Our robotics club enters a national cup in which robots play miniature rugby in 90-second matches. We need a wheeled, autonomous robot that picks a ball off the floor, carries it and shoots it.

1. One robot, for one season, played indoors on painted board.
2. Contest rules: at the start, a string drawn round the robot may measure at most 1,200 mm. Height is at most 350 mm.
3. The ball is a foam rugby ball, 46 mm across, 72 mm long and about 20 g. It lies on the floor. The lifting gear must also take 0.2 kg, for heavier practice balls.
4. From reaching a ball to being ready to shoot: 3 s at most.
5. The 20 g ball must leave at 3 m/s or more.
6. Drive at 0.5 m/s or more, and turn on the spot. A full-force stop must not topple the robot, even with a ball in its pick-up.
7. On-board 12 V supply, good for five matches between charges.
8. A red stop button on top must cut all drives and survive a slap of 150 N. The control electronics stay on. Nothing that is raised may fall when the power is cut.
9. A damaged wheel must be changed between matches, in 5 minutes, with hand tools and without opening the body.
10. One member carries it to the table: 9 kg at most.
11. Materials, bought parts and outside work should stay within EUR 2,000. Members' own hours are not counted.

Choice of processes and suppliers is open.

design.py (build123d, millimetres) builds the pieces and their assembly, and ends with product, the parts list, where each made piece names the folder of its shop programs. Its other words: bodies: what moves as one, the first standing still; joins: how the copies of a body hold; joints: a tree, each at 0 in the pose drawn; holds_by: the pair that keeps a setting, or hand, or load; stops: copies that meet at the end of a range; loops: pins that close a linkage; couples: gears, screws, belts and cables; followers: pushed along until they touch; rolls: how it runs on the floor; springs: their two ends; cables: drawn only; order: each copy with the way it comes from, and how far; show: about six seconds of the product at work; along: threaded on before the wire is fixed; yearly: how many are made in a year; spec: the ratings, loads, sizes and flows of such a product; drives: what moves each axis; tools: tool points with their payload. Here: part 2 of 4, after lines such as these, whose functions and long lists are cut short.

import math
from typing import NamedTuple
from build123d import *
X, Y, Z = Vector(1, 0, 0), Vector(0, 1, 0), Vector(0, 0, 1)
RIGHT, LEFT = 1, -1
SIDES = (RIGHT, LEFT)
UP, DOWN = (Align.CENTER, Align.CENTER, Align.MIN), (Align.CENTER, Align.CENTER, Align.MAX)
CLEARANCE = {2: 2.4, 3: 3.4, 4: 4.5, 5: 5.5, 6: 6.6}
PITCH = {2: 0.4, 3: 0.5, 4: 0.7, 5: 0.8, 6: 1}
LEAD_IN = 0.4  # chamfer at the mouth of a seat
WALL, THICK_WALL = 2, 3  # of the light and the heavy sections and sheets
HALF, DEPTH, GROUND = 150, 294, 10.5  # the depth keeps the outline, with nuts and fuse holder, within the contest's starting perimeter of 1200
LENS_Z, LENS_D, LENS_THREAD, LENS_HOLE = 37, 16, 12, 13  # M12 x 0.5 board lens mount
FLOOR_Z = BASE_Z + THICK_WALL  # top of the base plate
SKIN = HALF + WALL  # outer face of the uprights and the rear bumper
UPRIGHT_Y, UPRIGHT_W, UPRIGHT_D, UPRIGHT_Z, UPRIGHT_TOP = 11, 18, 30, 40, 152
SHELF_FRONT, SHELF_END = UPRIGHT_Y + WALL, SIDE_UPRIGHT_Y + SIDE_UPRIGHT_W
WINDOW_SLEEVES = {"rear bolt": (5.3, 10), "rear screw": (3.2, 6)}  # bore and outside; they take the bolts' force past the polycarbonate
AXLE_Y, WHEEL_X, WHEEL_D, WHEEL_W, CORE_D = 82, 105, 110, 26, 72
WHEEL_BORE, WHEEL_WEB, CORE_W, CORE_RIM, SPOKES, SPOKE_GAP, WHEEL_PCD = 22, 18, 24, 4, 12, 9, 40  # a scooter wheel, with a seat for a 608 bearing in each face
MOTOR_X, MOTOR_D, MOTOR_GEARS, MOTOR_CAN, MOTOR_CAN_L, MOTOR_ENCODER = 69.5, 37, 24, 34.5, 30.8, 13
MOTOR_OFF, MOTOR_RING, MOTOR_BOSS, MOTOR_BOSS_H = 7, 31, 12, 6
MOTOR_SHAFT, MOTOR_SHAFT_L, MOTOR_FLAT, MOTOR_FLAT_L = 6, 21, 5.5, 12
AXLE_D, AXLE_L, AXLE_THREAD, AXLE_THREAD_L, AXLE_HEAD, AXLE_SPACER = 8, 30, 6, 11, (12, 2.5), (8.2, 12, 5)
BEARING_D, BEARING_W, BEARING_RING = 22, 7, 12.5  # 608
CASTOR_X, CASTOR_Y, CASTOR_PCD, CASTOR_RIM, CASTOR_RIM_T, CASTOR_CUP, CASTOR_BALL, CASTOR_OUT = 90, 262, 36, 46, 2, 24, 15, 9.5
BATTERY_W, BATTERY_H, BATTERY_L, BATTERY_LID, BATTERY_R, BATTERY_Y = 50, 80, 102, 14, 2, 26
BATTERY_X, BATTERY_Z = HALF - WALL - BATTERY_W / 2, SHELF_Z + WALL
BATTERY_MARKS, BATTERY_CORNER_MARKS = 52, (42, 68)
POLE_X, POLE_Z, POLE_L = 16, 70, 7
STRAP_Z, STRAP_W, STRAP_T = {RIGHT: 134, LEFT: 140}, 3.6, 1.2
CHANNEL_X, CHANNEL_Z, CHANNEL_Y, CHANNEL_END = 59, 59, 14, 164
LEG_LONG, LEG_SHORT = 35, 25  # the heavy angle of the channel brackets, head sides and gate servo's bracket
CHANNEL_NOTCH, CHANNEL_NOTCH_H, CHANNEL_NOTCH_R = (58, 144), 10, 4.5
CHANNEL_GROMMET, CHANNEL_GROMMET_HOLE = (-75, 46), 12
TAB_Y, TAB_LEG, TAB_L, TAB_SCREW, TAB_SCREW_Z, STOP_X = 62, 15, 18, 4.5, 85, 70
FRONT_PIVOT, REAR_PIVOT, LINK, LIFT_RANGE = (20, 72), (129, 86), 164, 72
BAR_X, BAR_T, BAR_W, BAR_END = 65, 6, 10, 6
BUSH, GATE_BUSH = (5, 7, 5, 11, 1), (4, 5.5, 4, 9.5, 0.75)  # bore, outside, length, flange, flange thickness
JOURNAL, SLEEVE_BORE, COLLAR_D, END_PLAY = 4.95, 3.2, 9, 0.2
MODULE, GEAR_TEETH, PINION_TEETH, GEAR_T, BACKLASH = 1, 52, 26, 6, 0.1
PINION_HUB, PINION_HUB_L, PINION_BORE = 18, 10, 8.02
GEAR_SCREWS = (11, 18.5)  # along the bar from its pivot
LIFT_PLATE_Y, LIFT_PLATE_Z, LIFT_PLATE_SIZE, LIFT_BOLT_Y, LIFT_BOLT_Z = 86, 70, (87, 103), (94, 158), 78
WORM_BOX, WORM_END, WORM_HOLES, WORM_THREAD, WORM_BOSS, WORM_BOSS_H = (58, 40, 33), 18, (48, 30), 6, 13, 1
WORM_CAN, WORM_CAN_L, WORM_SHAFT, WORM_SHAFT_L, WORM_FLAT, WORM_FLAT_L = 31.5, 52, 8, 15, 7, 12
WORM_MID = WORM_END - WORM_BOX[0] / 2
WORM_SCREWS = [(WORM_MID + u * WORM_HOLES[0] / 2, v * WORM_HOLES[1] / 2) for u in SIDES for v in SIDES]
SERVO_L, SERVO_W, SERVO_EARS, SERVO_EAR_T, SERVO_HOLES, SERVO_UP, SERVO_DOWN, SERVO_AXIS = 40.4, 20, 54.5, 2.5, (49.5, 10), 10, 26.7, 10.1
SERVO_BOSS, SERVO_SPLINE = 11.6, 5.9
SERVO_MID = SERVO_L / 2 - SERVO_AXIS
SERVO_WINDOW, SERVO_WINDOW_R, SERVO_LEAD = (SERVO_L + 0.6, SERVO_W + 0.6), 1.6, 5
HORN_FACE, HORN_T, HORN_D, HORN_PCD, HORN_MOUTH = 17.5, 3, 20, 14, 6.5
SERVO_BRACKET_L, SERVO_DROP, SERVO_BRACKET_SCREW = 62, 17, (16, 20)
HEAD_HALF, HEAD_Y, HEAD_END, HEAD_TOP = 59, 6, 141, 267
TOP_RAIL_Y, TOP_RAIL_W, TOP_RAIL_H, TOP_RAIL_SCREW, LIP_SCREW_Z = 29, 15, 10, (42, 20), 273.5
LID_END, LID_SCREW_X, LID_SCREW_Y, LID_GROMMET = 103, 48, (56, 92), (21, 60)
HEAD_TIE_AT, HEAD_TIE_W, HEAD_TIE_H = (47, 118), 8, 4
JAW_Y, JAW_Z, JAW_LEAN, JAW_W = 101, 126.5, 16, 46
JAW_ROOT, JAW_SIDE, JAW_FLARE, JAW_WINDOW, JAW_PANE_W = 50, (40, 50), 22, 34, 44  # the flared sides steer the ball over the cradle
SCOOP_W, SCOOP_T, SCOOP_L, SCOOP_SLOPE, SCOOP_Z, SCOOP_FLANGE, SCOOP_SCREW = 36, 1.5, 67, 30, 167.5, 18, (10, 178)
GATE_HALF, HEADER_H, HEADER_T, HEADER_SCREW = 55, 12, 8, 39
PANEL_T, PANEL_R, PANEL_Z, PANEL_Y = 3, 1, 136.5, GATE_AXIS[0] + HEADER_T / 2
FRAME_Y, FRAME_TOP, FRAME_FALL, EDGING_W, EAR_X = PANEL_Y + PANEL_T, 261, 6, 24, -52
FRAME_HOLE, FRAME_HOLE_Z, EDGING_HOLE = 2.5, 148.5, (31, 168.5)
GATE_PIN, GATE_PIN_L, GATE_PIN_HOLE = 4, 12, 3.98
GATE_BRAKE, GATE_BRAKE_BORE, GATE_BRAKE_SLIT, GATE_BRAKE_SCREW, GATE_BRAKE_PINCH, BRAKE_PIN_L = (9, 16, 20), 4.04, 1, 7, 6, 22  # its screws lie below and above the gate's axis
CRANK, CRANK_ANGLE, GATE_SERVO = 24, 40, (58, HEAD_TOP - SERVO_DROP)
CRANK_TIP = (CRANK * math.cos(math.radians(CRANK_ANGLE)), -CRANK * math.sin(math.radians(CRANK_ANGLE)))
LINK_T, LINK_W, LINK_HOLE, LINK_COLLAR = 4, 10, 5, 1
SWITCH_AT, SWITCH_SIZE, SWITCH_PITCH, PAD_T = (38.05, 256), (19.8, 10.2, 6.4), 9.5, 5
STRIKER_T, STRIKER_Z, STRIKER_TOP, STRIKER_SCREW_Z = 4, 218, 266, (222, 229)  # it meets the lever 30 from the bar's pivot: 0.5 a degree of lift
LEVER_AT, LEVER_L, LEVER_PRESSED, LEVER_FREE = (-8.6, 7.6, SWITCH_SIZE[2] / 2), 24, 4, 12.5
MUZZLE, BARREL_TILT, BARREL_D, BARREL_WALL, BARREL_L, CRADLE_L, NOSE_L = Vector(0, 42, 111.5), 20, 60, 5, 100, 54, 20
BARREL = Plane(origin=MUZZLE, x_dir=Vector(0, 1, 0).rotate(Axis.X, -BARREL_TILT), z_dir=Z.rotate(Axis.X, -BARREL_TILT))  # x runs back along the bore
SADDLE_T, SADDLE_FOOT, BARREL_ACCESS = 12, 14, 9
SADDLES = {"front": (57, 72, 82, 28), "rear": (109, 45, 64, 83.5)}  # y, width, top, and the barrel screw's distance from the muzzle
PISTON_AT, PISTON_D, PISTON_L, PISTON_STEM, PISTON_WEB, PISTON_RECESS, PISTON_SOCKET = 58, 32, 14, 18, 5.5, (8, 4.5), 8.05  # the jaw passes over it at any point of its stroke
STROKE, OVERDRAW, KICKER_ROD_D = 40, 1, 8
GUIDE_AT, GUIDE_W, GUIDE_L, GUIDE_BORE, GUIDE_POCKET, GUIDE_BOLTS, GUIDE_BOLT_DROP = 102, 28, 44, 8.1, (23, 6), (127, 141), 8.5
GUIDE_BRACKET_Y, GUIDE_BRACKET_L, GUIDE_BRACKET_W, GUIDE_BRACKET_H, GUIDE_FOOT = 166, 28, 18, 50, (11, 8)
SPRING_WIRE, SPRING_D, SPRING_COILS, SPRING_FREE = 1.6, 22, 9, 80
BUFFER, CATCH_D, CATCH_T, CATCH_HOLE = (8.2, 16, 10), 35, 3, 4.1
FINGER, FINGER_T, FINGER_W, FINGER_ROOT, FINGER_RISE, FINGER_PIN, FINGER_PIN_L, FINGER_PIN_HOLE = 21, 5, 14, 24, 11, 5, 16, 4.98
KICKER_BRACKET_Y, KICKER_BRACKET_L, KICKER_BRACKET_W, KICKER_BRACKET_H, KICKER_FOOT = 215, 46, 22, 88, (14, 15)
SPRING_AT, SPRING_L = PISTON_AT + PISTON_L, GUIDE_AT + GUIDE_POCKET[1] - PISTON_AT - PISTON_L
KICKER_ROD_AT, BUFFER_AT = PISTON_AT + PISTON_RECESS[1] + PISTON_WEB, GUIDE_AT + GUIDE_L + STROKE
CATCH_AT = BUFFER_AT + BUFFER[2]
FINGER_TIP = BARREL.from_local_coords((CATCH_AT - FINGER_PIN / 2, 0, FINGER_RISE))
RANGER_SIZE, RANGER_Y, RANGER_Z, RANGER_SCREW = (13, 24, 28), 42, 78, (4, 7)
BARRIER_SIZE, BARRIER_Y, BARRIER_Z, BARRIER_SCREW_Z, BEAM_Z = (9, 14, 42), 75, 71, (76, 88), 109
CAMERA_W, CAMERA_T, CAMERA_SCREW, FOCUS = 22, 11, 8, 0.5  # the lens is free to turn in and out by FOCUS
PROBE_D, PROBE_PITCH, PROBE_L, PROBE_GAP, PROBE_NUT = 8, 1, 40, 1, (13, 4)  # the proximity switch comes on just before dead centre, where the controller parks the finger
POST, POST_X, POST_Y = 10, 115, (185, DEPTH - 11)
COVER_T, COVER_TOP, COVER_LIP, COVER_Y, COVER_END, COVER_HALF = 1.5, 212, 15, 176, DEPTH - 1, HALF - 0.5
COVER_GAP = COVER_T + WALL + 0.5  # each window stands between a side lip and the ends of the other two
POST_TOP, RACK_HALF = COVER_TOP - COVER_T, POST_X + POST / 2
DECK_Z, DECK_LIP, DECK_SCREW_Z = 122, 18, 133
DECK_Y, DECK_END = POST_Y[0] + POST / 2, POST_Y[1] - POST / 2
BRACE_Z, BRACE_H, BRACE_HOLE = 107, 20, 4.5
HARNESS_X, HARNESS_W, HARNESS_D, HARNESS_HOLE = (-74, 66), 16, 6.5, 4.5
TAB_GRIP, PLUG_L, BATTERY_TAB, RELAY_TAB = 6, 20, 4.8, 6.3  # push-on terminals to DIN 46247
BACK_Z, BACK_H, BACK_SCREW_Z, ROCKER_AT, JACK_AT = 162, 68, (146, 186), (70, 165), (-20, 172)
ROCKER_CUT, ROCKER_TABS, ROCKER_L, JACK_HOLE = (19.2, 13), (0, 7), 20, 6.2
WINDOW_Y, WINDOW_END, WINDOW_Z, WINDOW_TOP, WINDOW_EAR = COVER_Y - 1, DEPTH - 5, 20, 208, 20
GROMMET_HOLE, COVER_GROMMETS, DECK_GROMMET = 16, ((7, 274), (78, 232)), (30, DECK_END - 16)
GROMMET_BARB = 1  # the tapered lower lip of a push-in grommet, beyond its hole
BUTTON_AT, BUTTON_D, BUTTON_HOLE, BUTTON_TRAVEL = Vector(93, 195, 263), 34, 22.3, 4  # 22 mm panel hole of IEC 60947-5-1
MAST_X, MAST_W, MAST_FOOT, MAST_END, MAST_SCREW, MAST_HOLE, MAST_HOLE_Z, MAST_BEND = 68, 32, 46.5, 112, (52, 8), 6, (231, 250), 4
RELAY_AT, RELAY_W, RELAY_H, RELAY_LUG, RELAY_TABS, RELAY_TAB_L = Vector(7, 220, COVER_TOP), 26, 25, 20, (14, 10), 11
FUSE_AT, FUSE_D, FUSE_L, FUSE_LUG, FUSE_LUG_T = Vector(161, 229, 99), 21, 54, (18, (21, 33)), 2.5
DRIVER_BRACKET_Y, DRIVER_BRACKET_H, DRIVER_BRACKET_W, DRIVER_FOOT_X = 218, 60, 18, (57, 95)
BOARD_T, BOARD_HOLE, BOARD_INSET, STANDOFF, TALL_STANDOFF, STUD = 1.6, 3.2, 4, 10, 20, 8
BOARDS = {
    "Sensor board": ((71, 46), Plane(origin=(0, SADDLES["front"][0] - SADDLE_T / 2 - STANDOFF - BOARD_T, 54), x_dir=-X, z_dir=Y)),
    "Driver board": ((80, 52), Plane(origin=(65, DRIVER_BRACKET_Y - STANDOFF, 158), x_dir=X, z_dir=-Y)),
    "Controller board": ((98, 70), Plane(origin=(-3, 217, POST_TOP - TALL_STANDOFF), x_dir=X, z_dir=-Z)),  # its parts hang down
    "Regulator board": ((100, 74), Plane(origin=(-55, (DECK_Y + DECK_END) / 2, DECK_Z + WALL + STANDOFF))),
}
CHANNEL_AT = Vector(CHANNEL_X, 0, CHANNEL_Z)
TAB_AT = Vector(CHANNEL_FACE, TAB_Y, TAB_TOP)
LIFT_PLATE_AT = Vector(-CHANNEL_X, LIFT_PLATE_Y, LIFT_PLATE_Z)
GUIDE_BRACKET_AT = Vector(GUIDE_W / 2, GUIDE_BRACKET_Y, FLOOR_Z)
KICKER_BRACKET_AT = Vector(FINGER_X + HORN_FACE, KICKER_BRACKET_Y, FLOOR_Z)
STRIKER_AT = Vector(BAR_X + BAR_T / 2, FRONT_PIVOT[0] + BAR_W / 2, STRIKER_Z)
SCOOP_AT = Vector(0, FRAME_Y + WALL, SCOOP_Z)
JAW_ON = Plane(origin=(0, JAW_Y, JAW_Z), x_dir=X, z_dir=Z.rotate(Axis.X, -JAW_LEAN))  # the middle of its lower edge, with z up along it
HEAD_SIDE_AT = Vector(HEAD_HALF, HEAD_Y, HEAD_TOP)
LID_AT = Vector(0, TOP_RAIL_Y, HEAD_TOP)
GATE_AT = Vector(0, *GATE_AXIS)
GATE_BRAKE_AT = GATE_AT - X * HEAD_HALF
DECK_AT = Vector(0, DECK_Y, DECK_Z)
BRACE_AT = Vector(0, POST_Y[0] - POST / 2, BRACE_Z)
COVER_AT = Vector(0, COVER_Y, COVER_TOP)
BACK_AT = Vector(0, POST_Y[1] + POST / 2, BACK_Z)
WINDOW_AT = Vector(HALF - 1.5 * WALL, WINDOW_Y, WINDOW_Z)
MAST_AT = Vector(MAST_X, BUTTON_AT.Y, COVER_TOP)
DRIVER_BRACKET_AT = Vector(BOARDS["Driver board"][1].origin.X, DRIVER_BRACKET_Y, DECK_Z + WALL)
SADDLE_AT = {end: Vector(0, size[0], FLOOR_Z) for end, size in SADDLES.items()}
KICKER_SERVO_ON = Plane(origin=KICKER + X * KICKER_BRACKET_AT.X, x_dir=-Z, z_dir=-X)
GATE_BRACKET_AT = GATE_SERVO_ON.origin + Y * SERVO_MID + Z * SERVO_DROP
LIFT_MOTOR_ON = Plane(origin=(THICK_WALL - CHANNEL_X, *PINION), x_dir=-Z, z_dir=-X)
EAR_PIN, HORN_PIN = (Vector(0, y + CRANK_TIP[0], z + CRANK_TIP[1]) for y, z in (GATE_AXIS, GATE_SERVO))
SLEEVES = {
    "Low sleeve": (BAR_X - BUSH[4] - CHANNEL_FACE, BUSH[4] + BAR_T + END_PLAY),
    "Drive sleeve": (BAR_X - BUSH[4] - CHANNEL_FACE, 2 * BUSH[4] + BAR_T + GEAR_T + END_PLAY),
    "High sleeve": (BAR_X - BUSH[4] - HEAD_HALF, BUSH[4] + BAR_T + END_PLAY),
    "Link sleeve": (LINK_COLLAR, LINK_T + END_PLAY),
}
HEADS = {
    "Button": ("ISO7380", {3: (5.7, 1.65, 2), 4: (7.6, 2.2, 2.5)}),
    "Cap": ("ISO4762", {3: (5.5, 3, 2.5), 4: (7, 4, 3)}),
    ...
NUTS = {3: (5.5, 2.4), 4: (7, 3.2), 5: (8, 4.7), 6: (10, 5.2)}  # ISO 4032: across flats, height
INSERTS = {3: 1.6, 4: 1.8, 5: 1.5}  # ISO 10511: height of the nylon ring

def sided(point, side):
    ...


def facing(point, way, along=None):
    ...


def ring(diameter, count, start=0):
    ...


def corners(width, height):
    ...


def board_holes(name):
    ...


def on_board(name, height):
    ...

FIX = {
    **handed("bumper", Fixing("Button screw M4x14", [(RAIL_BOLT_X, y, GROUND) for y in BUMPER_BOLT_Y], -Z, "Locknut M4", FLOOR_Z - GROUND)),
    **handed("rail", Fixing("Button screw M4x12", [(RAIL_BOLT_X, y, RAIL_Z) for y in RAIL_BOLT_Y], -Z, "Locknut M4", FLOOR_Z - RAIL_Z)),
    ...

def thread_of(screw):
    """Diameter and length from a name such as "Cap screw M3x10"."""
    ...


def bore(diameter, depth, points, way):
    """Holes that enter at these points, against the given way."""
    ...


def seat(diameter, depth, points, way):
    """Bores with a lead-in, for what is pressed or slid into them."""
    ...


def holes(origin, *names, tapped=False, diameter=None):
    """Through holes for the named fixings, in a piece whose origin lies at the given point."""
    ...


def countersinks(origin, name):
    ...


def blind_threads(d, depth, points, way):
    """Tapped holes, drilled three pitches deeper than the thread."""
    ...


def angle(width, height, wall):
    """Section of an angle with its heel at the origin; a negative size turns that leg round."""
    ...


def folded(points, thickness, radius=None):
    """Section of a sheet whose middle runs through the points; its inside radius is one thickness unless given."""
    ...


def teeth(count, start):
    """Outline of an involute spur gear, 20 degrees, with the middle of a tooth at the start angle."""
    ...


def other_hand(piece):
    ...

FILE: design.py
def channel_bracket(side):
    start, end = CHANNEL_NOTCH
    with BuildPart() as bracket:
        extrude(Plane.XZ.offset(-CHANNEL_Y) * angle(side * LEG_SHORT, LEG_LONG, THICK_WALL), CHANNEL_END - CHANNEL_Y, dir=Y)
        with BuildSketch(Plane.YZ):  # room for the gearmotor and its hub
            with Locations(((start + end) / 2, 0)):
                RectangleRounded(end - start, 2 * CHANNEL_NOTCH_H, CHANNEL_NOTCH_R)
        extrude(amount=side * LEG_SHORT, mode=Mode.SUBTRACT)
        at, hand = sided(CHANNEL_AT, side), "right" if side == RIGHT else "left"
        holes(at, f"channel {hand}", *(["lift plate"] if side == LEFT else []))
        if side == LEFT:
            bore(CHANNEL_GROMMET_HOLE, THICK_WALL, [Vector(*CHANNEL_GROMMET, CHANNEL_Z) - at], -Z)
        holes(at, f"front pivot {hand}", f"rear pivot {hand}", diameter=SLEEVE_BORE)
        holes(at, f"tab {hand}", f"ranger {hand}", f"barrier {hand}", tapped=True)
    return bracket.part


def make_right_channel_bracket():
    return channel_bracket(RIGHT)


def make_left_channel_bracket():
    return channel_bracket(LEFT)


def make_stop_tab():
    with BuildPart() as tab:
        extrude(Plane.XZ.offset(TAB_L / 2) * angle(TAB_LEG, -TAB_LEG, WALL), TAB_L, dir=Y)
        holes(TAB_AT, "tab right", "stop right")
    return tab.part


def make_bar(gear_screws=(), striker_screws=()):
    with BuildPart() as bar:
        with Locations(-Z * BAR_END):
            Box(BAR_T, BAR_W, LINK + 2 * BAR_END, align=UP)
        seat(BUSH[1], BAR_T, [(-BAR_T / 2, 0, z) for z in (0, LINK)], -X)
        if gear_screws:
            bore(3, BAR_T, [(BAR_T / 2, 0, z) for z in gear_screws], X)
        if striker_screws:
            blind_threads(2, 5.5, [(0, BAR_W / 2, z - FRONT_PIVOT[1]) for z in striker_screws], Y)
    return bar.part


def make_striker_bar():
    return make_bar(striker_screws=STRIKER_SCREW_Z)


def make_striker():
    with BuildPart() as striker:
        Box(BAR_T, STRIKER_T, STRIKER_TOP - STRIKER_Z, align=(Align.CENTER, Align.MIN, Align.MIN))
        holes(STRIKER_AT, "striker")
    return striker.part


def make_drive_bar():
    return make_bar(GEAR_SCREWS)


def make_sleeve(name):
    collar, journal = SLEEVES[name]
    with BuildPart() as sleeve:
        Cylinder(COLLAR_D / 2, collar, align=UP)
        Cylinder(JOURNAL / 2, collar + journal, align=UP)
        chamfer(sleeve.edges().group_by(Axis.Z)[-1], 0.3)
        bore(SLEEVE_BORE, collar + journal, [(0, 0, 0)], -Z)
    return sleeve.part


def make_lift_plate():
    with BuildPart() as plate:
        with BuildSketch(Plane.YZ):
            RectangleRounded(*LIFT_PLATE_SIZE, 3, align=(Align.MIN, Align.MIN))
        extrude(amount=THICK_WALL)
        bore(WORM_BOSS + 1, THICK_WALL, [LIFT_MOTOR_ON.origin - LIFT_PLATE_AT], X)
        holes(LIFT_PLATE_AT, "lift plate", "lift motor", "backstop")
        holes(LIFT_PLATE_AT, "rear pivot left", diameter=SLEEVE_BORE)
    return plate.part


def make_lift_gear():
    with BuildPart() as gear:
        extrude(teeth(GEAR_TEETH, 0), GEAR_T, dir=Z)
        seat(BUSH[1], GEAR_T, [Z * GEAR_T], Z)
        bore(CLEARANCE[3], GEAR_T, [(r, 0, GEAR_T) for r in GEAR_SCREWS], Z)
    return gear.part


def make_lift_pinion():
    with BuildPart() as pinion:
        extrude(teeth(PINION_TEETH, 180 / PINION_TEETH), GEAR_T, dir=Z)
        Cylinder(PINION_HUB / 2, PINION_HUB_L, align=DOWN)
        seat(PINION_BORE, PINION_HUB_L + GEAR_T, [-Z * PINION_HUB_L], -Z)
        bore(4, PINION_HUB / 2, [(-PINION_HUB / 2, 0, -PINION_HUB_L / 2)], -X)
    return pinion.part


# Head and gate

def head_side(side):
    at = sided(HEAD_SIDE_AT, side)
    with BuildPart() as cheek:
        extrude(Plane.XZ * angle(-side * LEG_SHORT, -LEG_LONG, THICK_WALL), HEAD_END - HEAD_Y, dir=Y)
        seat(GATE_BUSH[1], THICK_WALL, [GATE_AT + X * side * (HEAD_HALF - THICK_WALL) - at], -X * side)
        holes(at, "top rail", "lid", "top pivot right" if side == RIGHT else "top pivot left", *(["home switch"] if side == RIGHT else ["gate brake"]), tapped=True)
        if side == RIGHT:
            bore(HARNESS_HOLE, THICK_WALL, [Vector(*HEAD_TIE_AT, HEAD_TOP) + X * s * (HEAD_TIE_W + STRAP_T) / 2 - at for s in SIDES], Z)
    return cheek.part


def make_right_head_side():
    return head_side(RIGHT)


def make_left_head_side():
    return head_side(LEFT)


def make_top_rail():
    with BuildPart() as rail:
        extrude(Plane.YZ.offset(-HEAD_HALF) * angle(-TOP_RAIL_W, TOP_RAIL_H, WALL), 2 * HEAD_HALF, dir=X)
        holes(LID_AT, "top rail", "lip")
    return rail.part


def make_head_lid():
    """The head's top: its front edge is turned up behind the top rail, and a tongue at the back is turned down as the fixed jaw.

    The camera looks at the ball through the jaw's window."""
    jaw = Plane(origin=JAW_ON.origin - LID_AT, x_dir=X, z_dir=JAW_ON.z_dir)
    back = jaw.origin.Y + (WALL / 2 - jaw.origin.Z) * math.tan(math.radians(JAW_LEAN))
    middle = [(WALL / 2, TOP_RAIL_H), (WALL / 2, WALL / 2), (back, WALL / 2), (jaw.origin.Y, jaw.origin.Z)]
    (length, height), root = JAW_SIDE, (JAW_ROOT + WALL) / 2
    mouth, reach = root + length * math.sin(math.radians(JAW_FLARE)), length * math.cos(math.radians(JAW_FLARE))
    with BuildPart() as lid:
        extrude(Plane.YZ.offset(-HEAD_HALF) * folded(middle, WALL), 2 * HEAD_HALF, dir=X)
        with Locations(*[(s * (JAW_W + HEAD_HALF) / 2, LID_END - TOP_RAIL_Y, WALL) for s in SIDES]):
            Box(HEAD_HALF, LINK, LINK, align=(Align.CENTER, Align.MIN, Align.MAX), mode=Mode.SUBTRACT)
        with Locations(*[(s * (JAW_W + HEAD_HALF) / 2, back, -WALL) for s in SIDES]):
            Box(HEAD_HALF, LINK, LINK, align=DOWN, mode=Mode.SUBTRACT)
        extrude(jaw * folded([(-mouth, -reach), (-root, 0), (root, 0), (mouth, -reach)], WALL), height, dir=jaw.z_dir)
        with BuildSketch(Plane(origin=jaw.origin + jaw.z_dir * height / 2, x_dir=X, z_dir=jaw.y_dir)):
            RectangleRounded(JAW_WINDOW, JAW_WINDOW, 3)
        extrude(amount=WALL, both=True, mode=Mode.SUBTRACT)
        bore(GROMMET_HOLE, WALL, [(LID_GROMMET[0], LID_GROMMET[1] - TOP_RAIL_Y, WALL)], Z)
        holes(LID_AT, "lid", "gate bracket")
        holes(LID_AT, "lip", diameter=SLEEVE_BORE)
    return lid.part


def make_jaw_pane():
    with BuildPart() as pane:
        with BuildSketch(Plane.XZ):
            RectangleRounded(JAW_PANE_W, JAW_SIDE[1], 2, align=(Align.CENTER, Align.MIN))
        extrude(amount=WALL)
    return pane.part


def make_servo_bracket():
    with BuildPart() as bracket:
        extrude(Plane.XZ.offset(SERVO_BRACKET_L / 2) * angle(LEG_SHORT, -LEG_LONG, THICK_WALL), SERVO_BRACKET_L, dir=Y)
        with BuildSketch(Plane.YZ):
            with Locations((0, -SERVO_DROP)):
                RectangleRounded(*SERVO_WINDOW, SERVO_WINDOW_R)
            with Locations((-SERVO_WINDOW[0] / 2, -SERVO_DROP)):
                Circle(SERVO_LEAD / 2)  # lets the servo's lead through
        extrude(amount=THICK_WALL, mode=Mode.SUBTRACT)
        holes(GATE_BRACKET_AT, "gate bracket", "gate servo", tapped=True)
    return bracket.part


GATE_PIN_DEPTH = GATE_PIN_L - (HEAD_HALF - GATE_HALF)


def make_header():
    with BuildPart() as header:
        Box(2 * GATE_HALF, HEADER_T, HEADER_H)
        for side in SIDES:
            seat(GATE_PIN_HOLE, GATE_PIN_DEPTH + 2.5, [X * side * GATE_HALF], X * side)
        holes(GATE_AT, "header")
    return header.part


def make_gate_brake():
    """A split block that grips the gate's longer pin, as hard as the screw across its slit is set."""
    thick, wide, high = GATE_BRAKE
    with BuildPart() as brake:
        Box(thick, wide, high, align=(Align.MAX, Align.CENTER, Align.CENTER))
        Box(thick, GATE_BRAKE_SLIT, high / 2, align=(Align.MAX, Align.CENTER, Align.MIN), mode=Mode.SUBTRACT)
        bore(GATE_BRAKE_BORE, thick, [(0, 0, 0)], X)
        bore(GATE_BUSH[1] + 1, 0.5, [(0, 0, 0)], X)  # clears the end of the gate's bush
        holes(GATE_BRAKE_AT, "gate brake")
        holes(GATE_BRAKE_AT, "brake pinch", tapped=True)
        bore(CLEARANCE[3], wide / 2, [Vector(p) - GATE_BRAKE_AT for p in FIX["brake pinch"].seats], -Y)
    return brake.part


def make_gate_panel():
    with BuildPart() as panel:
        with BuildSketch(Plane.XZ.offset(-HEADER_T / 2)):
            with Locations((0, HEADER_H / 2)):
                RectangleRounded(2 * GATE_HALF, GATE_AT.Z + HEADER_H / 2 - PANEL_Z, PANEL_R, align=(Align.CENTER, Align.MAX))
        extrude(amount=-PANEL_T)
        holes(GATE_AT, "header")
    return panel.part


def make_gate_frame():
    """Lies behind the panel: a strip along its top, a plate that carries the scoop, an edging down its right side, and on the left an ear for the link."""
    front, top, foot = FRAME_Y - GATE_AT.Y, FRAME_TOP - GATE_AT.Z, PANEL_Z - GATE_AT.Z
    left, right, flat, back = EAR_X + WALL / 2, GATE_HALF - WALL / 2, front + 2 * WALL, front + EDGING_W
    with BuildPart() as frame:
        extrude(Plane.XY.offset(foot) * folded([(left, back), (left, front + WALL / 2), (right, front + WALL / 2), (right, back)], WALL), top - foot, dir=Z)
        with BuildSketch(Plane.YZ):  # the rear corners fall away, to pass under the head's top
            Polygon((flat + 1, top), (back, top - FRAME_FALL), (back, top), align=None)
        extrude(amount=GATE_HALF, both=True, mode=Mode.SUBTRACT)
        with Locations((-SCOOP_W / 2, front, CRANK_TIP[1] - LINK_W / 2)):  # the strip is as deep as the ear, and bears the servo's stall with the gate blocked
            Box(GATE_HALF, EDGING_W, LINK, align=(Align.MAX, Align.MIN, Align.MAX), mode=Mode.SUBTRACT)
        holes(GATE_AT, "header", "scoop")
        countersinks(GATE_AT, "scoop")
        holes(GATE_AT, "ear pin", diameter=SLEEVE_BORE)
        bore(FRAME_HOLE, WALL, [Vector(0, FRAME_Y, FRAME_HOLE_Z) - GATE_AT], -Y)
        bore(FRAME_HOLE, WALL, [Vector(GATE_HALF, *EDGING_HOLE) - GATE_AT], X)
    return frame.part


def make_scoop():
    """Slopes toward the jaw, so that the ball slides off it into the cradle when the gate opens."""
    mid, slope = SCOOP_T / 2, math.radians(SCOOP_SLOPE)
    with BuildPart() as scoop:
        middle = [(mid, SCOOP_FLANGE), (mid, 0), (mid + SCOOP_L * math.cos(slope), -SCOOP_L * math.sin(slope))]
        extrude(Plane.YZ.offset(-SCOOP_W / 2) * folded(middle, SCOOP_T), SCOOP_W, dir=X)
        holes(SCOOP_AT, "scoop")
    return scoop.part


def make_gate_link():
    length = (HORN_PIN - EAR_PIN).length
    with BuildPart() as link:
        with BuildSketch():
            SlotCenterPoint((length / 2, 0), (0, 0), LINK_W)
            with Locations((0, 0), (length, 0)):
                Circle(LINK_HOLE / 2, mode=Mode.SUBTRACT)
        extrude(amount=LINK_T)
    return link.part


def make_switch_pad():
    with BuildPart() as pad:
        with BuildSketch():
            RectangleRounded(SWITCH_SIZE[0], 8, 1)
            with GridLocations(SWITCH_PITCH, 0, 2, 1):
                Circle(CLEARANCE[2] / 2, mode=Mode.SUBTRACT)
        extrude(amount=PAD_T)
    return pad.part


# Barrel and kicker

def make_barrel():
    """A length of thick-walled pipe along x, open above over the cradle."""
    drop, reach = NOSE_L * math.tan(math.radians(BARREL_TILT)), BARREL_D / 2
    sink = HEADS["Countersunk"][1][3][1]
    with BuildPart() as barrel:
        with BuildSketch(Plane.YZ):
            Circle(reach)
            Circle(reach - BARREL_WALL, mode=Mode.SUBTRACT)
        extrude(amount=BARREL_L)
        with BuildSketch(Plane.XZ):
            Polygon((0, -drop), (NOSE_L, 0), (CRADLE_L, 0), (CRADLE_L, reach), (0, reach), align=None)
        extrude(amount=reach, both=True, mode=Mode.SUBTRACT)
        seats = [BARREL.to_local_coords(p) for p in FIX["barrel"].seats]
        bore(CLEARANCE[3], BARREL_WALL, seats, Z)
        with Locations(*[p - Z * sink for p in seats]):
            Cone(1.5, 1.5 + sink + 1, sink + 1, align=UP, mode=Mode.SUBTRACT)
        bore(BARREL_ACCESS, reach, [(seats[1].X, 0, reach)], Z)  # the rear screw goes in through the top
    return barrel.part


def saddle(end):
    _, width, top, screw = SADDLES[end]
    at = SADDLE_AT[end]
    with BuildPart() as block:
        Box(width, SADDLE_T, top - FLOOR_Z, align=UP)
        with Locations(facing(MUZZLE - at, BARREL.x_dir)):
            Cylinder(BARREL_D / 2, 2 * BARREL_L, mode=Mode.SUBTRACT)
        blind_threads(3, 9.5, [BARREL.from_local_coords((screw, 0, 0.5 - BARREL_D / 2)) - at], BARREL.z_dir)
        blind_threads(4, 11, [X * s * SADDLE_FOOT for s in SIDES], -Z)
        if end == "front":
            bore(3, SADDLE_T, [p - at for p in on_board("Sensor board", BOARD_T + STANDOFF)], -Y)
    return block.part


def make_front_saddle():
    return saddle("front")


def make_rear_saddle():
    return saddle("rear")


PISTON_STEM_END, KICKER_ROD_L = PISTON_L + SPRING_L - OVERDRAW, CATCH_AT - KICKER_ROD_AT


def make_piston():
    """Its stem guides the spring, and meets the guide if it is drawn too far."""
    with BuildPart() as piston:
        Cylinder(PISTON_D / 2, PISTON_L, align=UP)
        Cylinder(PISTON_STEM / 2, PISTON_STEM_END, align=UP)
        chamfer(piston.edges().group_by(Axis.Z)[0] + piston.edges().group_by(Axis.Z)[-1], 1)
        bore(*PISTON_RECESS, [(0, 0, 0)], -Z)
        bore(CLEARANCE[4], PISTON_L, [(0, 0, 0)], -Z)
        seat(PISTON_SOCKET, PISTON_STEM_END - PISTON_RECESS[1] - PISTON_WEB, [Z * PISTON_STEM_END], Z)
    return piston.part


def make_kicker_rod():
    with BuildPart() as rod:
        Cylinder(KICKER_ROD_D / 2, KICKER_ROD_L, align=UP)
        blind_threads(4, 12, [(0, 0, 0)], -Z)
        blind_threads(4, 12, [Z * KICKER_ROD_L], Z)
    return rod.part


def make_kicker_spring():
    return make_ring(SPRING_D - 2 * SPRING_WIRE, SPRING_D, SPRING_L)


def make_buffer():
    return make_ring(*BUFFER)


def make_catch_disc():
    return make_ring(CATCH_HOLE, CATCH_D, CATCH_T)


def make_kicker_guide():
    """Its bore lies along z, with y upward."""
    with BuildPart() as guide:
        Box(GUIDE_W, GUIDE_W, GUIDE_L, align=UP)
        bore(*GUIDE_POCKET, [(0, 0, 0)], -Z)
        seat(GUIDE_BORE, GUIDE_L, [Z * GUIDE_L], Z)
        bore(4.2, GUIDE_W, [(GUIDE_W / 2, -GUIDE_BOLT_DROP, at - GUIDE_AT) for at in GUIDE_BOLTS], X)
    return guide.part


def make_right_guide_bracket():
    with BuildPart() as bracket:
        extrude(Plane.XZ.offset(GUIDE_BRACKET_L / 2) * angle(GUIDE_BRACKET_W, GUIDE_BRACKET_H, THICK_WALL), GUIDE_BRACKET_L, dir=Y)
        holes(GUIDE_BRACKET_AT, "guide", "guide foot right")
    return bracket.part


def make_left_guide_bracket():
    return other_hand(make_right_guide_bracket())


def make_kicker_bracket():
    mid, window = THICK_WALL / 2, KICKER_SERVO_ON.origin + Z * SERVO_MID - KICKER_BRACKET_AT
    with BuildPart() as bracket:
        extrude(Plane.XZ.offset(KICKER_BRACKET_L / 2) * folded([(KICKER_BRACKET_W, mid), (mid, mid), (mid, KICKER_BRACKET_H)], THICK_WALL), KICKER_BRACKET_L, dir=Y)
        with BuildSketch(Plane.YZ):
            with Locations((window.Y, window.Z)):
                RectangleRounded(*SERVO_WINDOW, 1, rotation=90)
            with Locations((window.Y, window.Z - SERVO_WINDOW[0] / 2)):
                Circle(SERVO_LEAD / 2)  # lets the servo's lead through
        extrude(amount=THICK_WALL, mode=Mode.SUBTRACT)
        bore(PROBE_D + 0.2, THICK_WALL, [FINGER_TIP + X * KICKER_BRACKET_AT.X - KICKER_BRACKET_AT], -X)
        holes(KICKER_BRACKET_AT, "kicker bracket")
        holes(KICKER_BRACKET_AT, "kicker servo", tapped=True)
    return bracket.part


def make_finger():
    with BuildPart() as finger:
        with BuildSketch():
            Circle(FINGER_ROOT / 2)
            SlotCenterPoint((FINGER / 2, 0), (0, 0), FINGER_W)
        extrude(amount=FINGER_T)
        bore(HORN_MOUTH, FINGER_T, [Z * FINGER_T], Z)
        bore(SLEEVE_BORE, FINGER_T, [(u, v, FINGER_T) for u, v in ring(HORN_PCD, 4, 45)], Z)
        seat(FINGER_PIN_HOLE, FINGER_T, [(FINGER, 0, FINGER_T)], Z)
    return finger.part


# Rack

def post(cross_holes):
    height = POST_TOP - FLOOR_Z
    with BuildPart() as bar:
        Box(POST, POST, height, align=UP)
        blind_threads(4, 11, [(0, 0, 0)], -Z)
        blind_threads(4, 11, [Z * height], Z)
        bore(3, POST, [(0, POST / 2, z - FLOOR_Z) for z in cross_holes], Y)
    return bar.part


def make_front_post():
    return post((BRACE_Z, DECK_SCREW_Z))


def make_rear_post():
    return post((DECK_SCREW_Z, *BACK_SCREW_Z))


def make_brace():
    with BuildPart() as brace:
        Box(2 * RACK_HALF, THICK_WALL, BRACE_H, align=(Align.CENTER, Align.MAX, Align.CENTER))
        holes(BRACE_AT, "brace")
        bore(HARNESS_HOLE, THICK_WALL, [(x + s * (HARNESS_W + STRAP_T) / 2, 0, 0) for x in HARNESS_X for s in SIDES], Y)
        bore(BRACE_HOLE, THICK_WALL, [(0, 0, 0)], Y)
    return brace.part


def make_deck():
    front, back = WALL / 2, DECK_END - DECK_Y - WALL / 2
    with BuildPart() as deck:
        extrude(Plane.YZ.offset(-RACK_HALF) * folded([(front, DECK_LIP), (front, WALL / 2), (back, WALL / 2), (back, DECK_LIP)], WALL), 2 * RACK_HALF, dir=X)
        bore(GROMMET_HOLE, WALL, [(DECK_GROMMET[0], DECK_GROMMET[1] - DECK_Y, WALL)], Z)
        holes(DECK_AT, "deck front", "deck rear", "driver bracket", "regulator standoffs")
    return deck.part


def make_driver_bracket():
    length = BOARDS["Driver board"][0][0]
    with BuildPart() as bracket:
        extrude(Plane.YZ.offset(-length / 2) * angle(DRIVER_BRACKET_W, DRIVER_BRACKET_H, WALL), length, dir=X)
        holes(DRIVER_BRACKET_AT, "driver bracket", "driver standoffs")
    return bracket.part


def make_cover():
    length, mid, gap = COVER_END - COVER_Y, COVER_T / 2, COVER_GAP
    with BuildPart() as cover:
        across = folded([(mid - COVER_HALF, -COVER_LIP), (mid - COVER_HALF, -mid), (COVER_HALF - mid, -mid), (COVER_HALF - mid, -COVER_LIP)], COVER_T)
        extrude(Plane.XZ.offset(-gap) * across, length - 2 * gap, dir=Y)
        along = folded([(mid, -COVER_LIP), (mid, -mid), (length - mid, -mid), (length - mid, -COVER_LIP)], COVER_T)
        extrude(Plane.YZ.offset(gap - COVER_HALF) * along, 2 * (COVER_HALF - gap), dir=X)
        bore(GROMMET_HOLE, COVER_T, [(x, y - COVER_Y, 0) for x, y in COVER_GROMMETS], Z)
        holes(COVER_AT, "cover", "mast", "relay", "controller standoffs")
    return cover.part


def window(*fixings):
    with BuildPart() as pane:
        with BuildSketch(Plane.YZ):
            RectangleRounded(WINDOW_END - WINDOW_Y, WINDOW_TOP - WINDOW_Z, 2, align=(Align.MIN, Align.MIN))
            with Locations((COVER_END + 1 - WINDOW_Y, WINDOW_TOP - WINDOW_Z)):  # reaches the cover's rear lip
                RectangleRounded(WINDOW_EAR, WINDOW_EAR, 2, align=(Align.MAX, Align.MAX))
        extrude(amount=WALL / 2, both=True)
        for name, (_, sleeve) in WINDOW_SLEEVES.items():
            holes(WINDOW_AT, f"{name} right", diameter=sleeve + 0.3)
        holes(WINDOW_AT, *fixings)
    return pane.part


def make_right_window():
    return window("fuse", "strip")


def make_left_window():
    return window()

def make_switch_panel():
    with BuildPart() as panel:
        with BuildSketch(Plane.XZ):
            RectangleRounded(2 * RACK_HALF, BACK_H, 2)
            with Locations((ROCKER_AT[0], ROCKER_AT[1] - BACK_Z)):
                Rectangle(*ROCKER_CUT, mode=Mode.SUBTRACT)
            with Locations((JACK_AT[0], JACK_AT[1] - BACK_Z)):
                Circle(JACK_HOLE / 2, mode=Mode.SUBTRACT)
        extrude(amount=-WALL)
        holes(BACK_AT, "back")
    return panel.part


def make_button_bracket():
    """A slap of 150 N on the button stresses it to half of its yield."""
    mid = THICK_WALL / 2
    top = BUTTON_AT.Z - COVER_TOP - mid
    with BuildPart() as bracket:
        extrude(Plane.XZ.offset(MAST_W / 2) * folded([(MAST_FOOT - MAST_X, mid), (0, mid), (0, top), (MAST_END - MAST_X, top)], THICK_WALL, MAST_BEND), MAST_W, dir=Y)
        bore(BUTTON_HOLE, THICK_WALL, [BUTTON_AT - MAST_AT], Z)
        bore(MAST_HOLE, THICK_WALL, [(mid, 0, z - COVER_TOP) for z in MAST_HOLE_Z], X)
        holes(MAST_AT, "mast")
    return bracket.part


def make_board(name):
    with BuildPart() as board:
        with BuildSketch():
            Rectangle(*BOARDS[name][0])
            with Locations(*board_holes(name)):
                Circle(BOARD_HOLE / 2, mode=Mode.SUBTRACT)
        extrude(amount=BOARD_T)
    return board.part


# Bought parts

def hexagon(flats, height):
    with BuildPart() as prism:
        Cylinder(flats * 0.58, height, align=UP)
        chamfer(prism.edges().filter_by(GeomType.CIRCLE), flats * 0.07)
        with BuildSketch():
            RegularPolygon(flats / 2, 6, major_radius=False)
        extrude(amount=height, mode=Mode.INTERSECT)
    return prism.part


def make_screw(name):
    kind, (d, length) = name.split()[0], thread_of(name)
    head, high, key = HEADS[kind][1][d]
    top = 0 if kind == "Countersunk" else high
    with BuildPart() as screw:
        Cylinder(d / 2, length, align=DOWN)
        chamfer(screw.edges().group_by(Axis.Z)[0], 0.12 * d)
        if kind == "Hex":
            add(hexagon(head, high))
        elif kind == "Countersunk":
            Cone(d / 2, head / 2, high, align=DOWN)
        elif kind in ("Button", "Pan"):
            rim, crown = (0.15 * high, 0.22 * head) if kind == "Button" else (0.45 * high, 0.28 * head)
            with BuildSketch(Plane.XZ):
                with BuildLine():
                    Polyline((crown, high), (0, high), (0, 0), (head / 2, 0), (head / 2, rim))
                    RadiusArc((head / 2, rim), (crown, high), -0.6 * head)
                make_face()
            revolve(axis=Axis.Z)
        elif kind != "Set":
            Cylinder(head / 2, high, align=UP)
            chamfer(screw.edges().group_by(Axis.Z)[-1], 0.1 * d)
        if kind != "Hex":
            with BuildSketch(Plane.XY.offset(top)):
                if key:
                    RegularPolygon(key / 2, 6, major_radius=False)
                elif kind == "Slotted":
                    Rectangle(head + 1, 0.3 * d, rotation=40)
                else:
                    Rectangle(0.9 * d, 0.2 * d)
                    Rectangle(0.2 * d, 0.9 * d)
            extrude(amount=-0.35 * d, mode=Mode.SUBTRACT)
    return screw.part


def make_nut(d, locking=False):
    (flats, height), insert = NUTS[d], INSERTS[d] if locking else 0
    with BuildPart() as nut:
        add(hexagon(flats, height))
        if insert:
            with Locations(Z * height):
                Cone(0.47 * flats, 0.4 * flats, insert, align=UP)
        bore(d, height + insert, [(0, 0, 0)], -Z)
    return nut.part


def make_ring(inside, outside, height):
    with BuildPart() as washer:
        Cylinder(outside / 2, height, align=UP)
        bore(inside, height, [(0, 0, 0)], -Z)
    return washer.part


def make_pin(d, length, align=UP):
    with BuildPart() as pin:
        Cylinder(d / 2, length, align=align)
        chamfer(pin.edges().filter_by(GeomType.CIRCLE), 0.1 * d)
    return pin.part


def make_standoff(length, stud=0):
    flats, undercut = NUTS[3][0], 1.5 * PITCH[3]
    with BuildPart() as standoff:
        Cylinder(0.59 * flats, length, align=UP)
        chamfer(standoff.edges().filter_by(GeomType.CIRCLE), 0.08 * flats)
        with BuildSketch():
            RegularPolygon(flats / 2, 6, major_radius=False, rotation=30)
        extrude(amount=length, mode=Mode.INTERSECT)
        bore(3, 6 if stud else length, [Z * length], Z)
        if stud:
            Cylinder(1.5 - 0.65 * PITCH[3], undercut, align=DOWN)
            with Locations(-Z * undercut):
                Cylinder(1.5, stud - undercut, align=DOWN)
            chamfer(standoff.edges().group_by(Axis.Z)[0], 0.3)
    return standoff.part


def make_bush(inside, outside, length, flange, flange_t):
    with BuildPart() as bush:
        Cylinder(outside / 2, length - flange_t, align=DOWN)
        chamfer(bush.edges().group_by(Axis.Z)[0], 0.3)
        Cylinder(flange / 2, flange_t, align=UP)
        bore(inside + 0.04, length, [Z * flange_t], Z)  # as it measures when pressed in
    return bush.part


def make_axle():
    """A shoulder screw with a low head, which clamps the bearings' inner rings and the spacer to the wheel hub."""
    head, high = AXLE_HEAD
    with BuildPart() as axle:
        Cylinder(head / 2, high, align=UP)
        Cylinder(AXLE_D / 2, AXLE_L, align=DOWN)
        Cylinder(AXLE_THREAD / 2, AXLE_L + AXLE_THREAD_L, align=DOWN)
        chamfer(axle.edges().group_by(Axis.Z)[0] + axle.edges().group_by(Axis.Z)[-1], 0.6)
        with BuildSketch(Plane.XY.offset(high)):
            RegularPolygon(2, 6, major_radius=False)
        extrude(amount=-3, mode=Mode.SUBTRACT)
    return axle.part


def make_grommet(panel, hole=GROMMET_HOLE, push_in=False):
    lip = max(panel, 2)
    upper, lower = (0, 0, lip / 2), (0, 0, -panel - lip / 2)
    with BuildPart() as grommet:
        with Locations(upper, *([] if push_in else [lower])):
            Cylinder(hole / 2 + 2.5, lip)
        fillet(grommet.edges().filter_by(GeomType.CIRCLE), 0.8)
        if push_in:
            with Locations(lower):
                Cone(hole / 2 - LEAD_IN, hole / 2 + GROMMET_BARB, lip)
        Cylinder(hole / 2, panel, align=DOWN)
        bore(hole - 4, panel + 2 * lip, [Z * lip], Z)
    return grommet.part


def make_tyre():
    shoulder = (WHEEL_D - WHEEL_W) / 2
    with BuildPart() as tyre:
        with BuildSketch(Plane.XZ):
            with BuildLine():
                Polyline((shoulder, -WHEEL_W / 2), (CORE_D / 2, -WHEEL_W / 2), (CORE_D / 2, WHEEL_W / 2), (shoulder, WHEEL_W / 2))
                ThreePointArc((shoulder, WHEEL_W / 2), (WHEEL_D / 2, 0), (shoulder, -WHEEL_W / 2))
            make_face()
        revolve(axis=Axis.Z)
    return tyre.part


def make_wheel_core():
    """As sold, less its bearings; the wheel's bolts lie in the roots of three gaps between its spokes."""
    root, tip = CLEARANCE[4] / 2, SPOKE_GAP / 2
    inner, outer = WHEEL_PCD / 2, CORE_D / 2 - CORE_RIM - tip
    with BuildSketch() as gap:
        with Locations((inner, 0)):
            Circle(root)
        with Locations((outer, 0)):
            Circle(tip)
        Polygon((inner, -root), (outer, -tip), (outer, tip), (inner, root), align=None)
    with BuildPart() as core:
        with BuildSketch():
            Circle(CORE_D / 2)
            with PolarLocations(0, SPOKES):
                add(gap.sketch, mode=Mode.SUBTRACT)
        extrude(amount=CORE_W / 2, both=True)
        bore(WHEEL_WEB, CORE_W, [Z * CORE_W / 2], Z)
        for side in SIDES:
            bore(WHEEL_BORE, BEARING_W, [Z * side * CORE_W / 2], Z * side)
    return core.part


def make_gearmotor():
    end = -MOTOR_GEARS - MOTOR_CAN_L
    with BuildPart() as motor:
        with Locations((0, -MOTOR_OFF, 0)):
            Cylinder(MOTOR_D / 2, MOTOR_GEARS, align=DOWN)
            Cylinder(MOTOR_CAN / 2, -end, align=DOWN)
        fillet(motor.edges().group_by(Axis.Z)[0], 2)
        bore(3, 3, [(u, v - MOTOR_OFF, 0) for u, v in ring(MOTOR_RING, 6, 30)], Z)
        Cylinder(MOTOR_BOSS / 2, MOTOR_BOSS_H, align=UP)
        bore(MOTOR_SHAFT + 0.06, 2 * MOTOR_BOSS_H, [Z * MOTOR_BOSS_H], Z)
        with Locations((0, -MOTOR_OFF, end)):
            Cylinder(7, MOTOR_ENCODER, align=DOWN)  # rear bearing and encoder magnet
        with Locations((0, -MOTOR_OFF, end - 2.5)):
            Cylinder(MOTOR_CAN / 2 - 1, BOARD_T, align=DOWN)  # encoder board
            with Locations((0, -11, 0)):
                Box(15, 6, 7, align=DOWN)  # socket for six wires
    return motor.part


def make_gearmotor_shaft():
    with BuildPart() as shaft:
        with Locations(Z * MOTOR_SHAFT_L):
            Cylinder(MOTOR_SHAFT / 2, MOTOR_SHAFT_L + MOTOR_BOSS_H - 0.1, align=DOWN)
        chamfer(shaft.edges().group_by(Axis.Z)[-1], 0.5)
        with Locations((0, MOTOR_FLAT - MOTOR_SHAFT / 2, MOTOR_SHAFT_L)):
            Box(MOTOR_SHAFT, MOTOR_SHAFT, MOTOR_FLAT_L, align=(Align.CENTER, Align.MIN, Align.MAX), mode=Mode.SUBTRACT)
    return shaft.part


def make_lift_motor():
    length, width, height = WORM_BOX
    with BuildPart() as motor:
        with BuildSketch():
            with Locations((WORM_MID, 0)):
                RectangleRounded(length, width, 3)
        extrude(amount=-height)
        Cylinder(WORM_BOSS / 2, WORM_BOSS_H, align=UP)
        bore(WORM_SHAFT + 0.1, height + WORM_BOSS_H, [Z * WORM_BOSS_H], Z)
        bore(4, WORM_THREAD, [(u, v, 0) for u, v in WORM_SCREWS], Z)
        with Locations(facing((WORM_END - length, 0, -height / 2), -X, Y)):
            Cylinder(WORM_CAN / 2, WORM_CAN_L, align=UP)
            Cylinder(7, WORM_CAN_L + MOTOR_ENCODER, align=UP)  # rear bearing and encoder magnet
            with Locations(Z * (WORM_CAN_L + 2.5)):
                Cylinder(WORM_CAN / 2 - 1, BOARD_T, align=UP)  # encoder board
                with Locations(-X * 10):
                    Box(5, 14, 7, align=UP)  # socket for six wires
    return motor.part


def make_lift_motor_shaft():
    """Its flat faces -x."""
    with BuildPart() as shaft:
        with Locations(Z * WORM_SHAFT_L):
            Cylinder(WORM_SHAFT / 2, WORM_SHAFT_L + WORM_BOX[2], align=DOWN)
        chamfer(shaft.edges().filter_by(GeomType.CIRCLE), 0.4)
        with Locations((WORM_SHAFT / 2 - WORM_FLAT, 0, WORM_SHAFT_L)):
            Box(WORM_SHAFT, WORM_SHAFT, WORM_FLAT_L, align=(Align.MAX, Align.CENTER, Align.MAX), mode=Mode.SUBTRACT)
    return shaft.part


def make_castor():
    with BuildPart() as housing:
        Cylinder(CASTOR_CUP / 2, 12, align=UP)
        fillet(housing.edges().group_by(Axis.Z)[-1], 2.9)
        Cylinder(CASTOR_RIM / 2, CASTOR_RIM_T, align=DOWN)
        Cone(8, CASTOR_CUP / 2 + 0.5, 4.4, align=DOWN)  # keeps the ball in
        with Locations(Z * (CASTOR_BALL / 2 - CASTOR_OUT)):
            Sphere(CASTOR_BALL / 2 + 0.1, mode=Mode.SUBTRACT)
        bore(CLEARANCE[3], CASTOR_RIM_T, [(u, v, 0) for u, v in ring(CASTOR_PCD, 3)], Z)
    return housing.part


def make_castor_ball():
    with BuildPart() as ball:
        with Locations(Z * (CASTOR_BALL / 2 - CASTOR_OUT)):
            Sphere(CASTOR_BALL / 2)
    return ball.part


def make_servo():
    with BuildPart() as case:
        with BuildSketch(Plane.XY.offset(-SERVO_DOWN)):
            with Locations((-SERVO_MID, 0)):
                RectangleRounded(SERVO_L, SERVO_W, 1)
        extrude(amount=SERVO_DOWN + SERVO_UP)
        with BuildSketch():
            with Locations((-SERVO_MID, 0)):
                RectangleRounded(SERVO_EARS, SERVO_W, 1.6)
                with Locations(*corners(*SERVO_HOLES)):
                    Circle(2.2, mode=Mode.SUBTRACT)
        extrude(amount=SERVO_EAR_T)
        with BuildSketch(Plane.XY.offset(SERVO_UP)):
            Circle(6.5)
            with Locations((-8, 0)):
                Circle(5)
        extrude(amount=SERVO_BOSS - SERVO_UP)
        bore(SERVO_SPLINE + 0.1, 4, [Z * SERVO_BOSS], Z)
    return case.part


def make_servo_horn(arm=False):
    """The servo's output shaft with the aluminium horn and its centre screw: a disc, or one arm along x."""
    with BuildPart() as horn:
        with Locations(Z * (HORN_FACE + 1.5)):
            Cylinder(SERVO_SPLINE / 2, HORN_FACE + 1.5 - SERVO_BOSS + 3.9, align=DOWN)
        with Locations(Z * HORN_FACE):
            Cylinder(4.5, HORN_FACE - SERVO_BOSS - 0.1, align=DOWN)
        with BuildSketch(Plane.XY.offset(HORN_FACE)):
            if arm:
                SlotCenterPoint((CRANK / 2, 0), (0, 0), 8)
            else:
                Circle(HORN_D / 2)
            with Locations(*([(CRANK, 0)] if arm else ring(HORN_PCD, 4))):
                Circle(1.5, mode=Mode.SUBTRACT)
        extrude(amount=-HORN_T)
    return horn.part


def make_battery():
    """Lying on its side, with its floor toward the front."""
    with BuildPart() as battery:
        Box(BATTERY_W, BATTERY_L, BATTERY_H, align=(Align.CENTER, Align.MIN, Align.MIN))
        fillet(battery.edges(), BATTERY_R)
        with BuildSketch(Plane.XZ.offset(BATTERY_LID - BATTERY_L)):  # seam of the lid
            with Locations((0, BATTERY_H / 2)):
                Rectangle(BATTERY_W, BATTERY_H)
                RectangleRounded(BATTERY_W - 1.2, BATTERY_H - 1.2, BATTERY_R, mode=Mode.SUBTRACT)
        extrude(amount=0.8, mode=Mode.SUBTRACT)
        bore(4, 0.3, [(0, 0, (BATTERY_H + s * BATTERY_MARKS) / 2) for s in SIDES], -Y)  # moulding marks
        bore(2.5, 0.2, [(x, 0, BATTERY_H / 2 + z) for x, z in corners(*BATTERY_CORNER_MARKS)], -Y)
        with Locations(*[(s * POLE_X, BATTERY_L, POLE_Z) for s in SIDES]):
            Box(BATTERY_TAB, POLE_L, 0.8, align=(Align.CENTER, Align.MIN, Align.CENTER))
    return battery.part


def cable_tie(bundle, *heads):
    """A tie drawn tight round the section of a bundle; each head is given by its place and the way that it points."""
    with BuildPart() as tie:
        with BuildSketch():
            add(bundle)
            offset(amount=STRAP_T)
            add(bundle, mode=Mode.SUBTRACT)
        extrude(amount=STRAP_W / 2, both=True)
        with Locations(*[facing(at, way, Z) for at, way in heads]):
            Box(6.5, 6.5, 4.5, align=UP)
    return tie.part


def make_battery_strap():
    """Two ties, end to end, round battery, uprights and shelf; its origin is the front upright's heel."""
    inner, end = BATTERY_X - BATTERY_W / 2 - SKIN, SHELF_END - UPRIGHT_Y
    front, back = (Vector(inner + BATTERY_R, BATTERY_Y - UPRIGHT_Y + y) for y in (BATTERY_R, BATTERY_L - BATTERY_R))

    def tangent(corner, centre, turn):
        reach = Vector(corner) - centre
        return centre + reach.normalized().rotate(Axis.Z, turn * math.degrees(math.acos(BATTERY_R / reach.length))) * BATTERY_R

    leaves, meets = tangent((-2 * WALL, end), back, 1), tangent((-UPRIGHT_W, 0), front, -1)
    with BuildSketch() as bundle:
        with BuildLine():
            Polyline(meets, (-UPRIGHT_W, 0), (0, 0), (0, end), (-2 * WALL, end), leaves)
            RadiusArc(leaves, (inner, back.Y), -BATTERY_R)
            Line((inner, back.Y), (inner, front.Y))
            RadiusArc((inner, front.Y), meets, -BATTERY_R)
        make_face()
    return cable_tie(bundle.sketch, ((0, 14, 0), X), ((inner, front.Y + 3.25, 0), -X))


def make_bar_tie():
    """Round a bar and the cables behind it."""
    x, y = BAR_T / 2, BAR_W / 2
    with BuildSketch() as bundle:
        Polygon((x, -y), (x, y), (x + 0.6, y + 3), (x + 0.6, y + 7.2), (-x - 0.6, y + 7.2), (-x - 0.6, y + 3), (-x, y), (-x, -y), align=None)
    return cable_tie(bundle.sketch, ((x, 0, 0), X))


def make_harness_tie(length, width):
    """Round a piece and the cables beside it, from the piece's far face along x."""
    with BuildSketch() as bundle:
        Rectangle(length, width, align=(Align.MIN, Align.CENTER))
    return cable_tie(bundle.sketch, ((length, 0, 0), X))


def make_plug(tab):
    """A fully insulated push-on terminal; the tab enters at the origin, along z."""
    with BuildPart() as plug:
        with BuildSketch():
            RectangleRounded(tab + 2, 3.6, 0.8)
        extrude(amount=PLUG_L / 2)
        with Locations(Z * PLUG_L / 2):
            Cylinder(2.2, PLUG_L / 2, align=UP)
        Box(tab, 0.76, TAB_GRIP + 0.5, align=UP, mode=Mode.SUBTRACT)  # its springs close to less than the 0.8 tab
        bore(2.8, PLUG_L / 2 - 1, [Z * PLUG_L], Z)
    return plug.part


def make_lens():
    with BuildPart() as lens:
        Cylinder(LENS_D / 2, 2, align=UP)
        chamfer(lens.edges().group_by(Axis.Z)[-1], 0.5)
        Cylinder(LENS_THREAD / 2, 9, align=DOWN)
        with Locations(Z * 2):
            Cone(2.5, 5, 1.5, align=DOWN, mode=Mode.SUBTRACT)
        with Locations(Z * -2.6):
            Sphere(4)  # front element
    return lens.part


def make_camera():
    with BuildPart() as camera:
        Box(CAMERA_W, CAMERA_W, CAMERA_T, align=DOWN)
        fillet(camera.edges().filter_by(Axis.Z), 2)
        bore(LENS_THREAD, 8, [(0, 0, 0)], Z)
        bore(2, 5, [(s * CAMERA_SCREW, 0, -CAMERA_T) for s in SIDES], -Z)
    return camera.part


def make_range_sensor():
    """Its two lenses look along -y."""
    width, length, _ = RANGER_SIZE
    with BuildPart() as sensor:
        Box(*RANGER_SIZE)
        chamfer(sensor.edges().filter_by(Axis.Y), 0.8)
        with Locations(*[facing((0, -length / 2, z), -Y) for z in (1.5, 9)]):
            Cone(3.4, 2.4, 1.2, align=UP)
        bore(SLEEVE_BORE, width, [(width / 2, RANGER_SCREW[0], s * RANGER_SCREW[1]) for s in SIDES], X)
    return sensor.part


def make_barrier_head():
    """Emitter or receiver, with its lens toward -x."""
    width = BARRIER_SIZE[0]
    with BuildPart() as head:
        Box(*BARRIER_SIZE, align=UP)
        chamfer(head.edges().filter_by(Axis.X), 1)
        with Locations(facing((-width / 2, 0, BEAM_Z - BARRIER_Z), -X)):
            Cone(3, 2, 1, align=UP)
        bore(SLEEVE_BORE, width, [(width / 2, 0, z - BARRIER_Z) for z in BARRIER_SCREW_Z], X)
    return head.part


def make_kicker_switch():
    """Its sensing face lies at the origin."""
    with BuildPart() as probe:
        Cylinder(PROBE_D / 2 - 0.7, PROBE_L, align=UP)
        with Locations(Z):
            Cylinder(PROBE_D / 2, PROBE_L - 6, align=UP)
    return probe.part


def make_thin_nut(d, flats, height):
    with BuildPart() as nut:
        add(hexagon(flats, height))
        bore(d, height, [(0, 0, 0)], -Z)
    return nut.part


def make_home_switch():
    length, height, thick = SWITCH_SIZE
    with BuildPart() as case:
        with Locations((0, -2.9, 0)):
            Box(length, height, thick, align=(Align.CENTER, Align.MIN, Align.MIN))
        chamfer(case.edges().filter_by(Axis.Z), 0.4)
        bore(2.35, thick, [(s * SWITCH_PITCH / 2, 0, thick) for s in SIDES], Z)
        with Locations(*[(x, -2.9, thick / 2) for x in (-8, 0.8, 8)]):
            Box(0.5, 6.4, 3.2, align=(Align.CENTER, Align.MAX, Align.CENTER))  # solder tags
    return case.part


def make_home_switch_lever():
    with BuildPart() as lever:
        with Locations(Location(LEVER_AT, (0, 0, LEVER_PRESSED))):
            Box(LEVER_L, 0.3, 3.6, align=(Align.MIN, Align.CENTER, Align.CENTER))
            Cylinder(0.3, 3.6)
    return lever.part


def make_stop_body():
    with BuildPart() as body:
        Cylinder(BUTTON_D / 2, 7, align=UP)
        Cylinder(11, 11, align=DOWN)
        bore(18.2, 12, [Z * 7], Z)
    return body.part


def make_stop_collar():
    with BuildPart() as collar:
        with Locations(Z * 7):
            Cylinder(BUTTON_D / 2, 6, align=UP)
        chamfer(collar.edges().filter_by(GeomType.CIRCLE), 0.4)
        bore(18.2, 6, [Z * 13], Z)
    return collar.part


def make_stop_head():
    with BuildPart() as head:
        with Locations(Z * 13):
            Cylinder(BUTTON_D / 2, 6, align=UP)
        fillet(head.edges().group_by(Axis.Z)[-1], 1.5)
        with Locations(Z * 16), PolarLocations(BUTTON_D / 2 + 0.4, 24):
            Cylinder(1, 6, mode=Mode.SUBTRACT)  # flutes
        with Locations(Z * 13):
            Cylinder(9, 17.9, align=DOWN)
    return head.part


def make_stop_contacts():
    with BuildPart() as contacts:
        with Locations(-Z * THICK_WALL):
            Box(32, 28, 8, align=DOWN)
        chamfer(contacts.edges().filter_by(Axis.Z), 3)
        with Locations(-Z * (THICK_WALL + 8)):
            Box(18, 26, 20, align=DOWN)
        bore(22, 8, [-Z * THICK_WALL], Z)
        for side in SIDES:
            bore(5.5, 2, [(0, side * 13, -25)], Y * side)  # terminal screws
        with Locations((0, -13, -18)):
            Box(6, 1.2, 7, mode=Mode.SUBTRACT)  # window of the contact flag
    return contacts.part


def make_relay():
    with BuildPart() as relay:
        Box(RELAY_W, RELAY_W, RELAY_H, align=UP)
        fillet(relay.edges().filter_by(Axis.Y), 1)
        with BuildSketch():
            SlotCenterPoint((-RELAY_LUG / 2, 0), (0, 0), 12)
        extrude(amount=WALL)
        bore(CLEARANCE[3], WALL, [(-RELAY_LUG, 0, WALL)], Z)
        with Locations(*[(u, RELAY_W / 2, RELAY_H / 2 + v) for u, v in corners(*RELAY_TABS)]):
            Box(RELAY_TAB, RELAY_TAB_L, 0.8, align=(Align.CENTER, Align.MIN, Align.CENTER))
    return relay.part


def make_fuse_holder():
    reach, heights = FUSE_LUG
    back = HALF - WALL - FUSE_AT.X
    with BuildPart() as holder:
        Cylinder(FUSE_D / 2 + 2, 4, align=UP)
        fillet(holder.edges().filter_by(GeomType.CIRCLE), 1.5)
        Cylinder(FUSE_D / 2, FUSE_L - 3, align=UP)
        fillet(holder.edges().group_by(Axis.Z)[-1], 2)
        Cylinder(FUSE_D / 2 - 3, FUSE_L, align=UP)
        with Locations((back, 0, sum(heights) / 2)):
            Box(FUSE_LUG_T, reach + 6, 24, align=(Align.MIN, Align.MIN, Align.CENTER))
            Box(6, 8, 24, align=(Align.MIN, Align.CENTER, Align.CENTER))
        bore(CLEARANCE[3], FUSE_LUG_T, [(back, reach, z) for z in heights], -X)
    return holder.part


STRIP_WAYS = (-12, 0, 12)
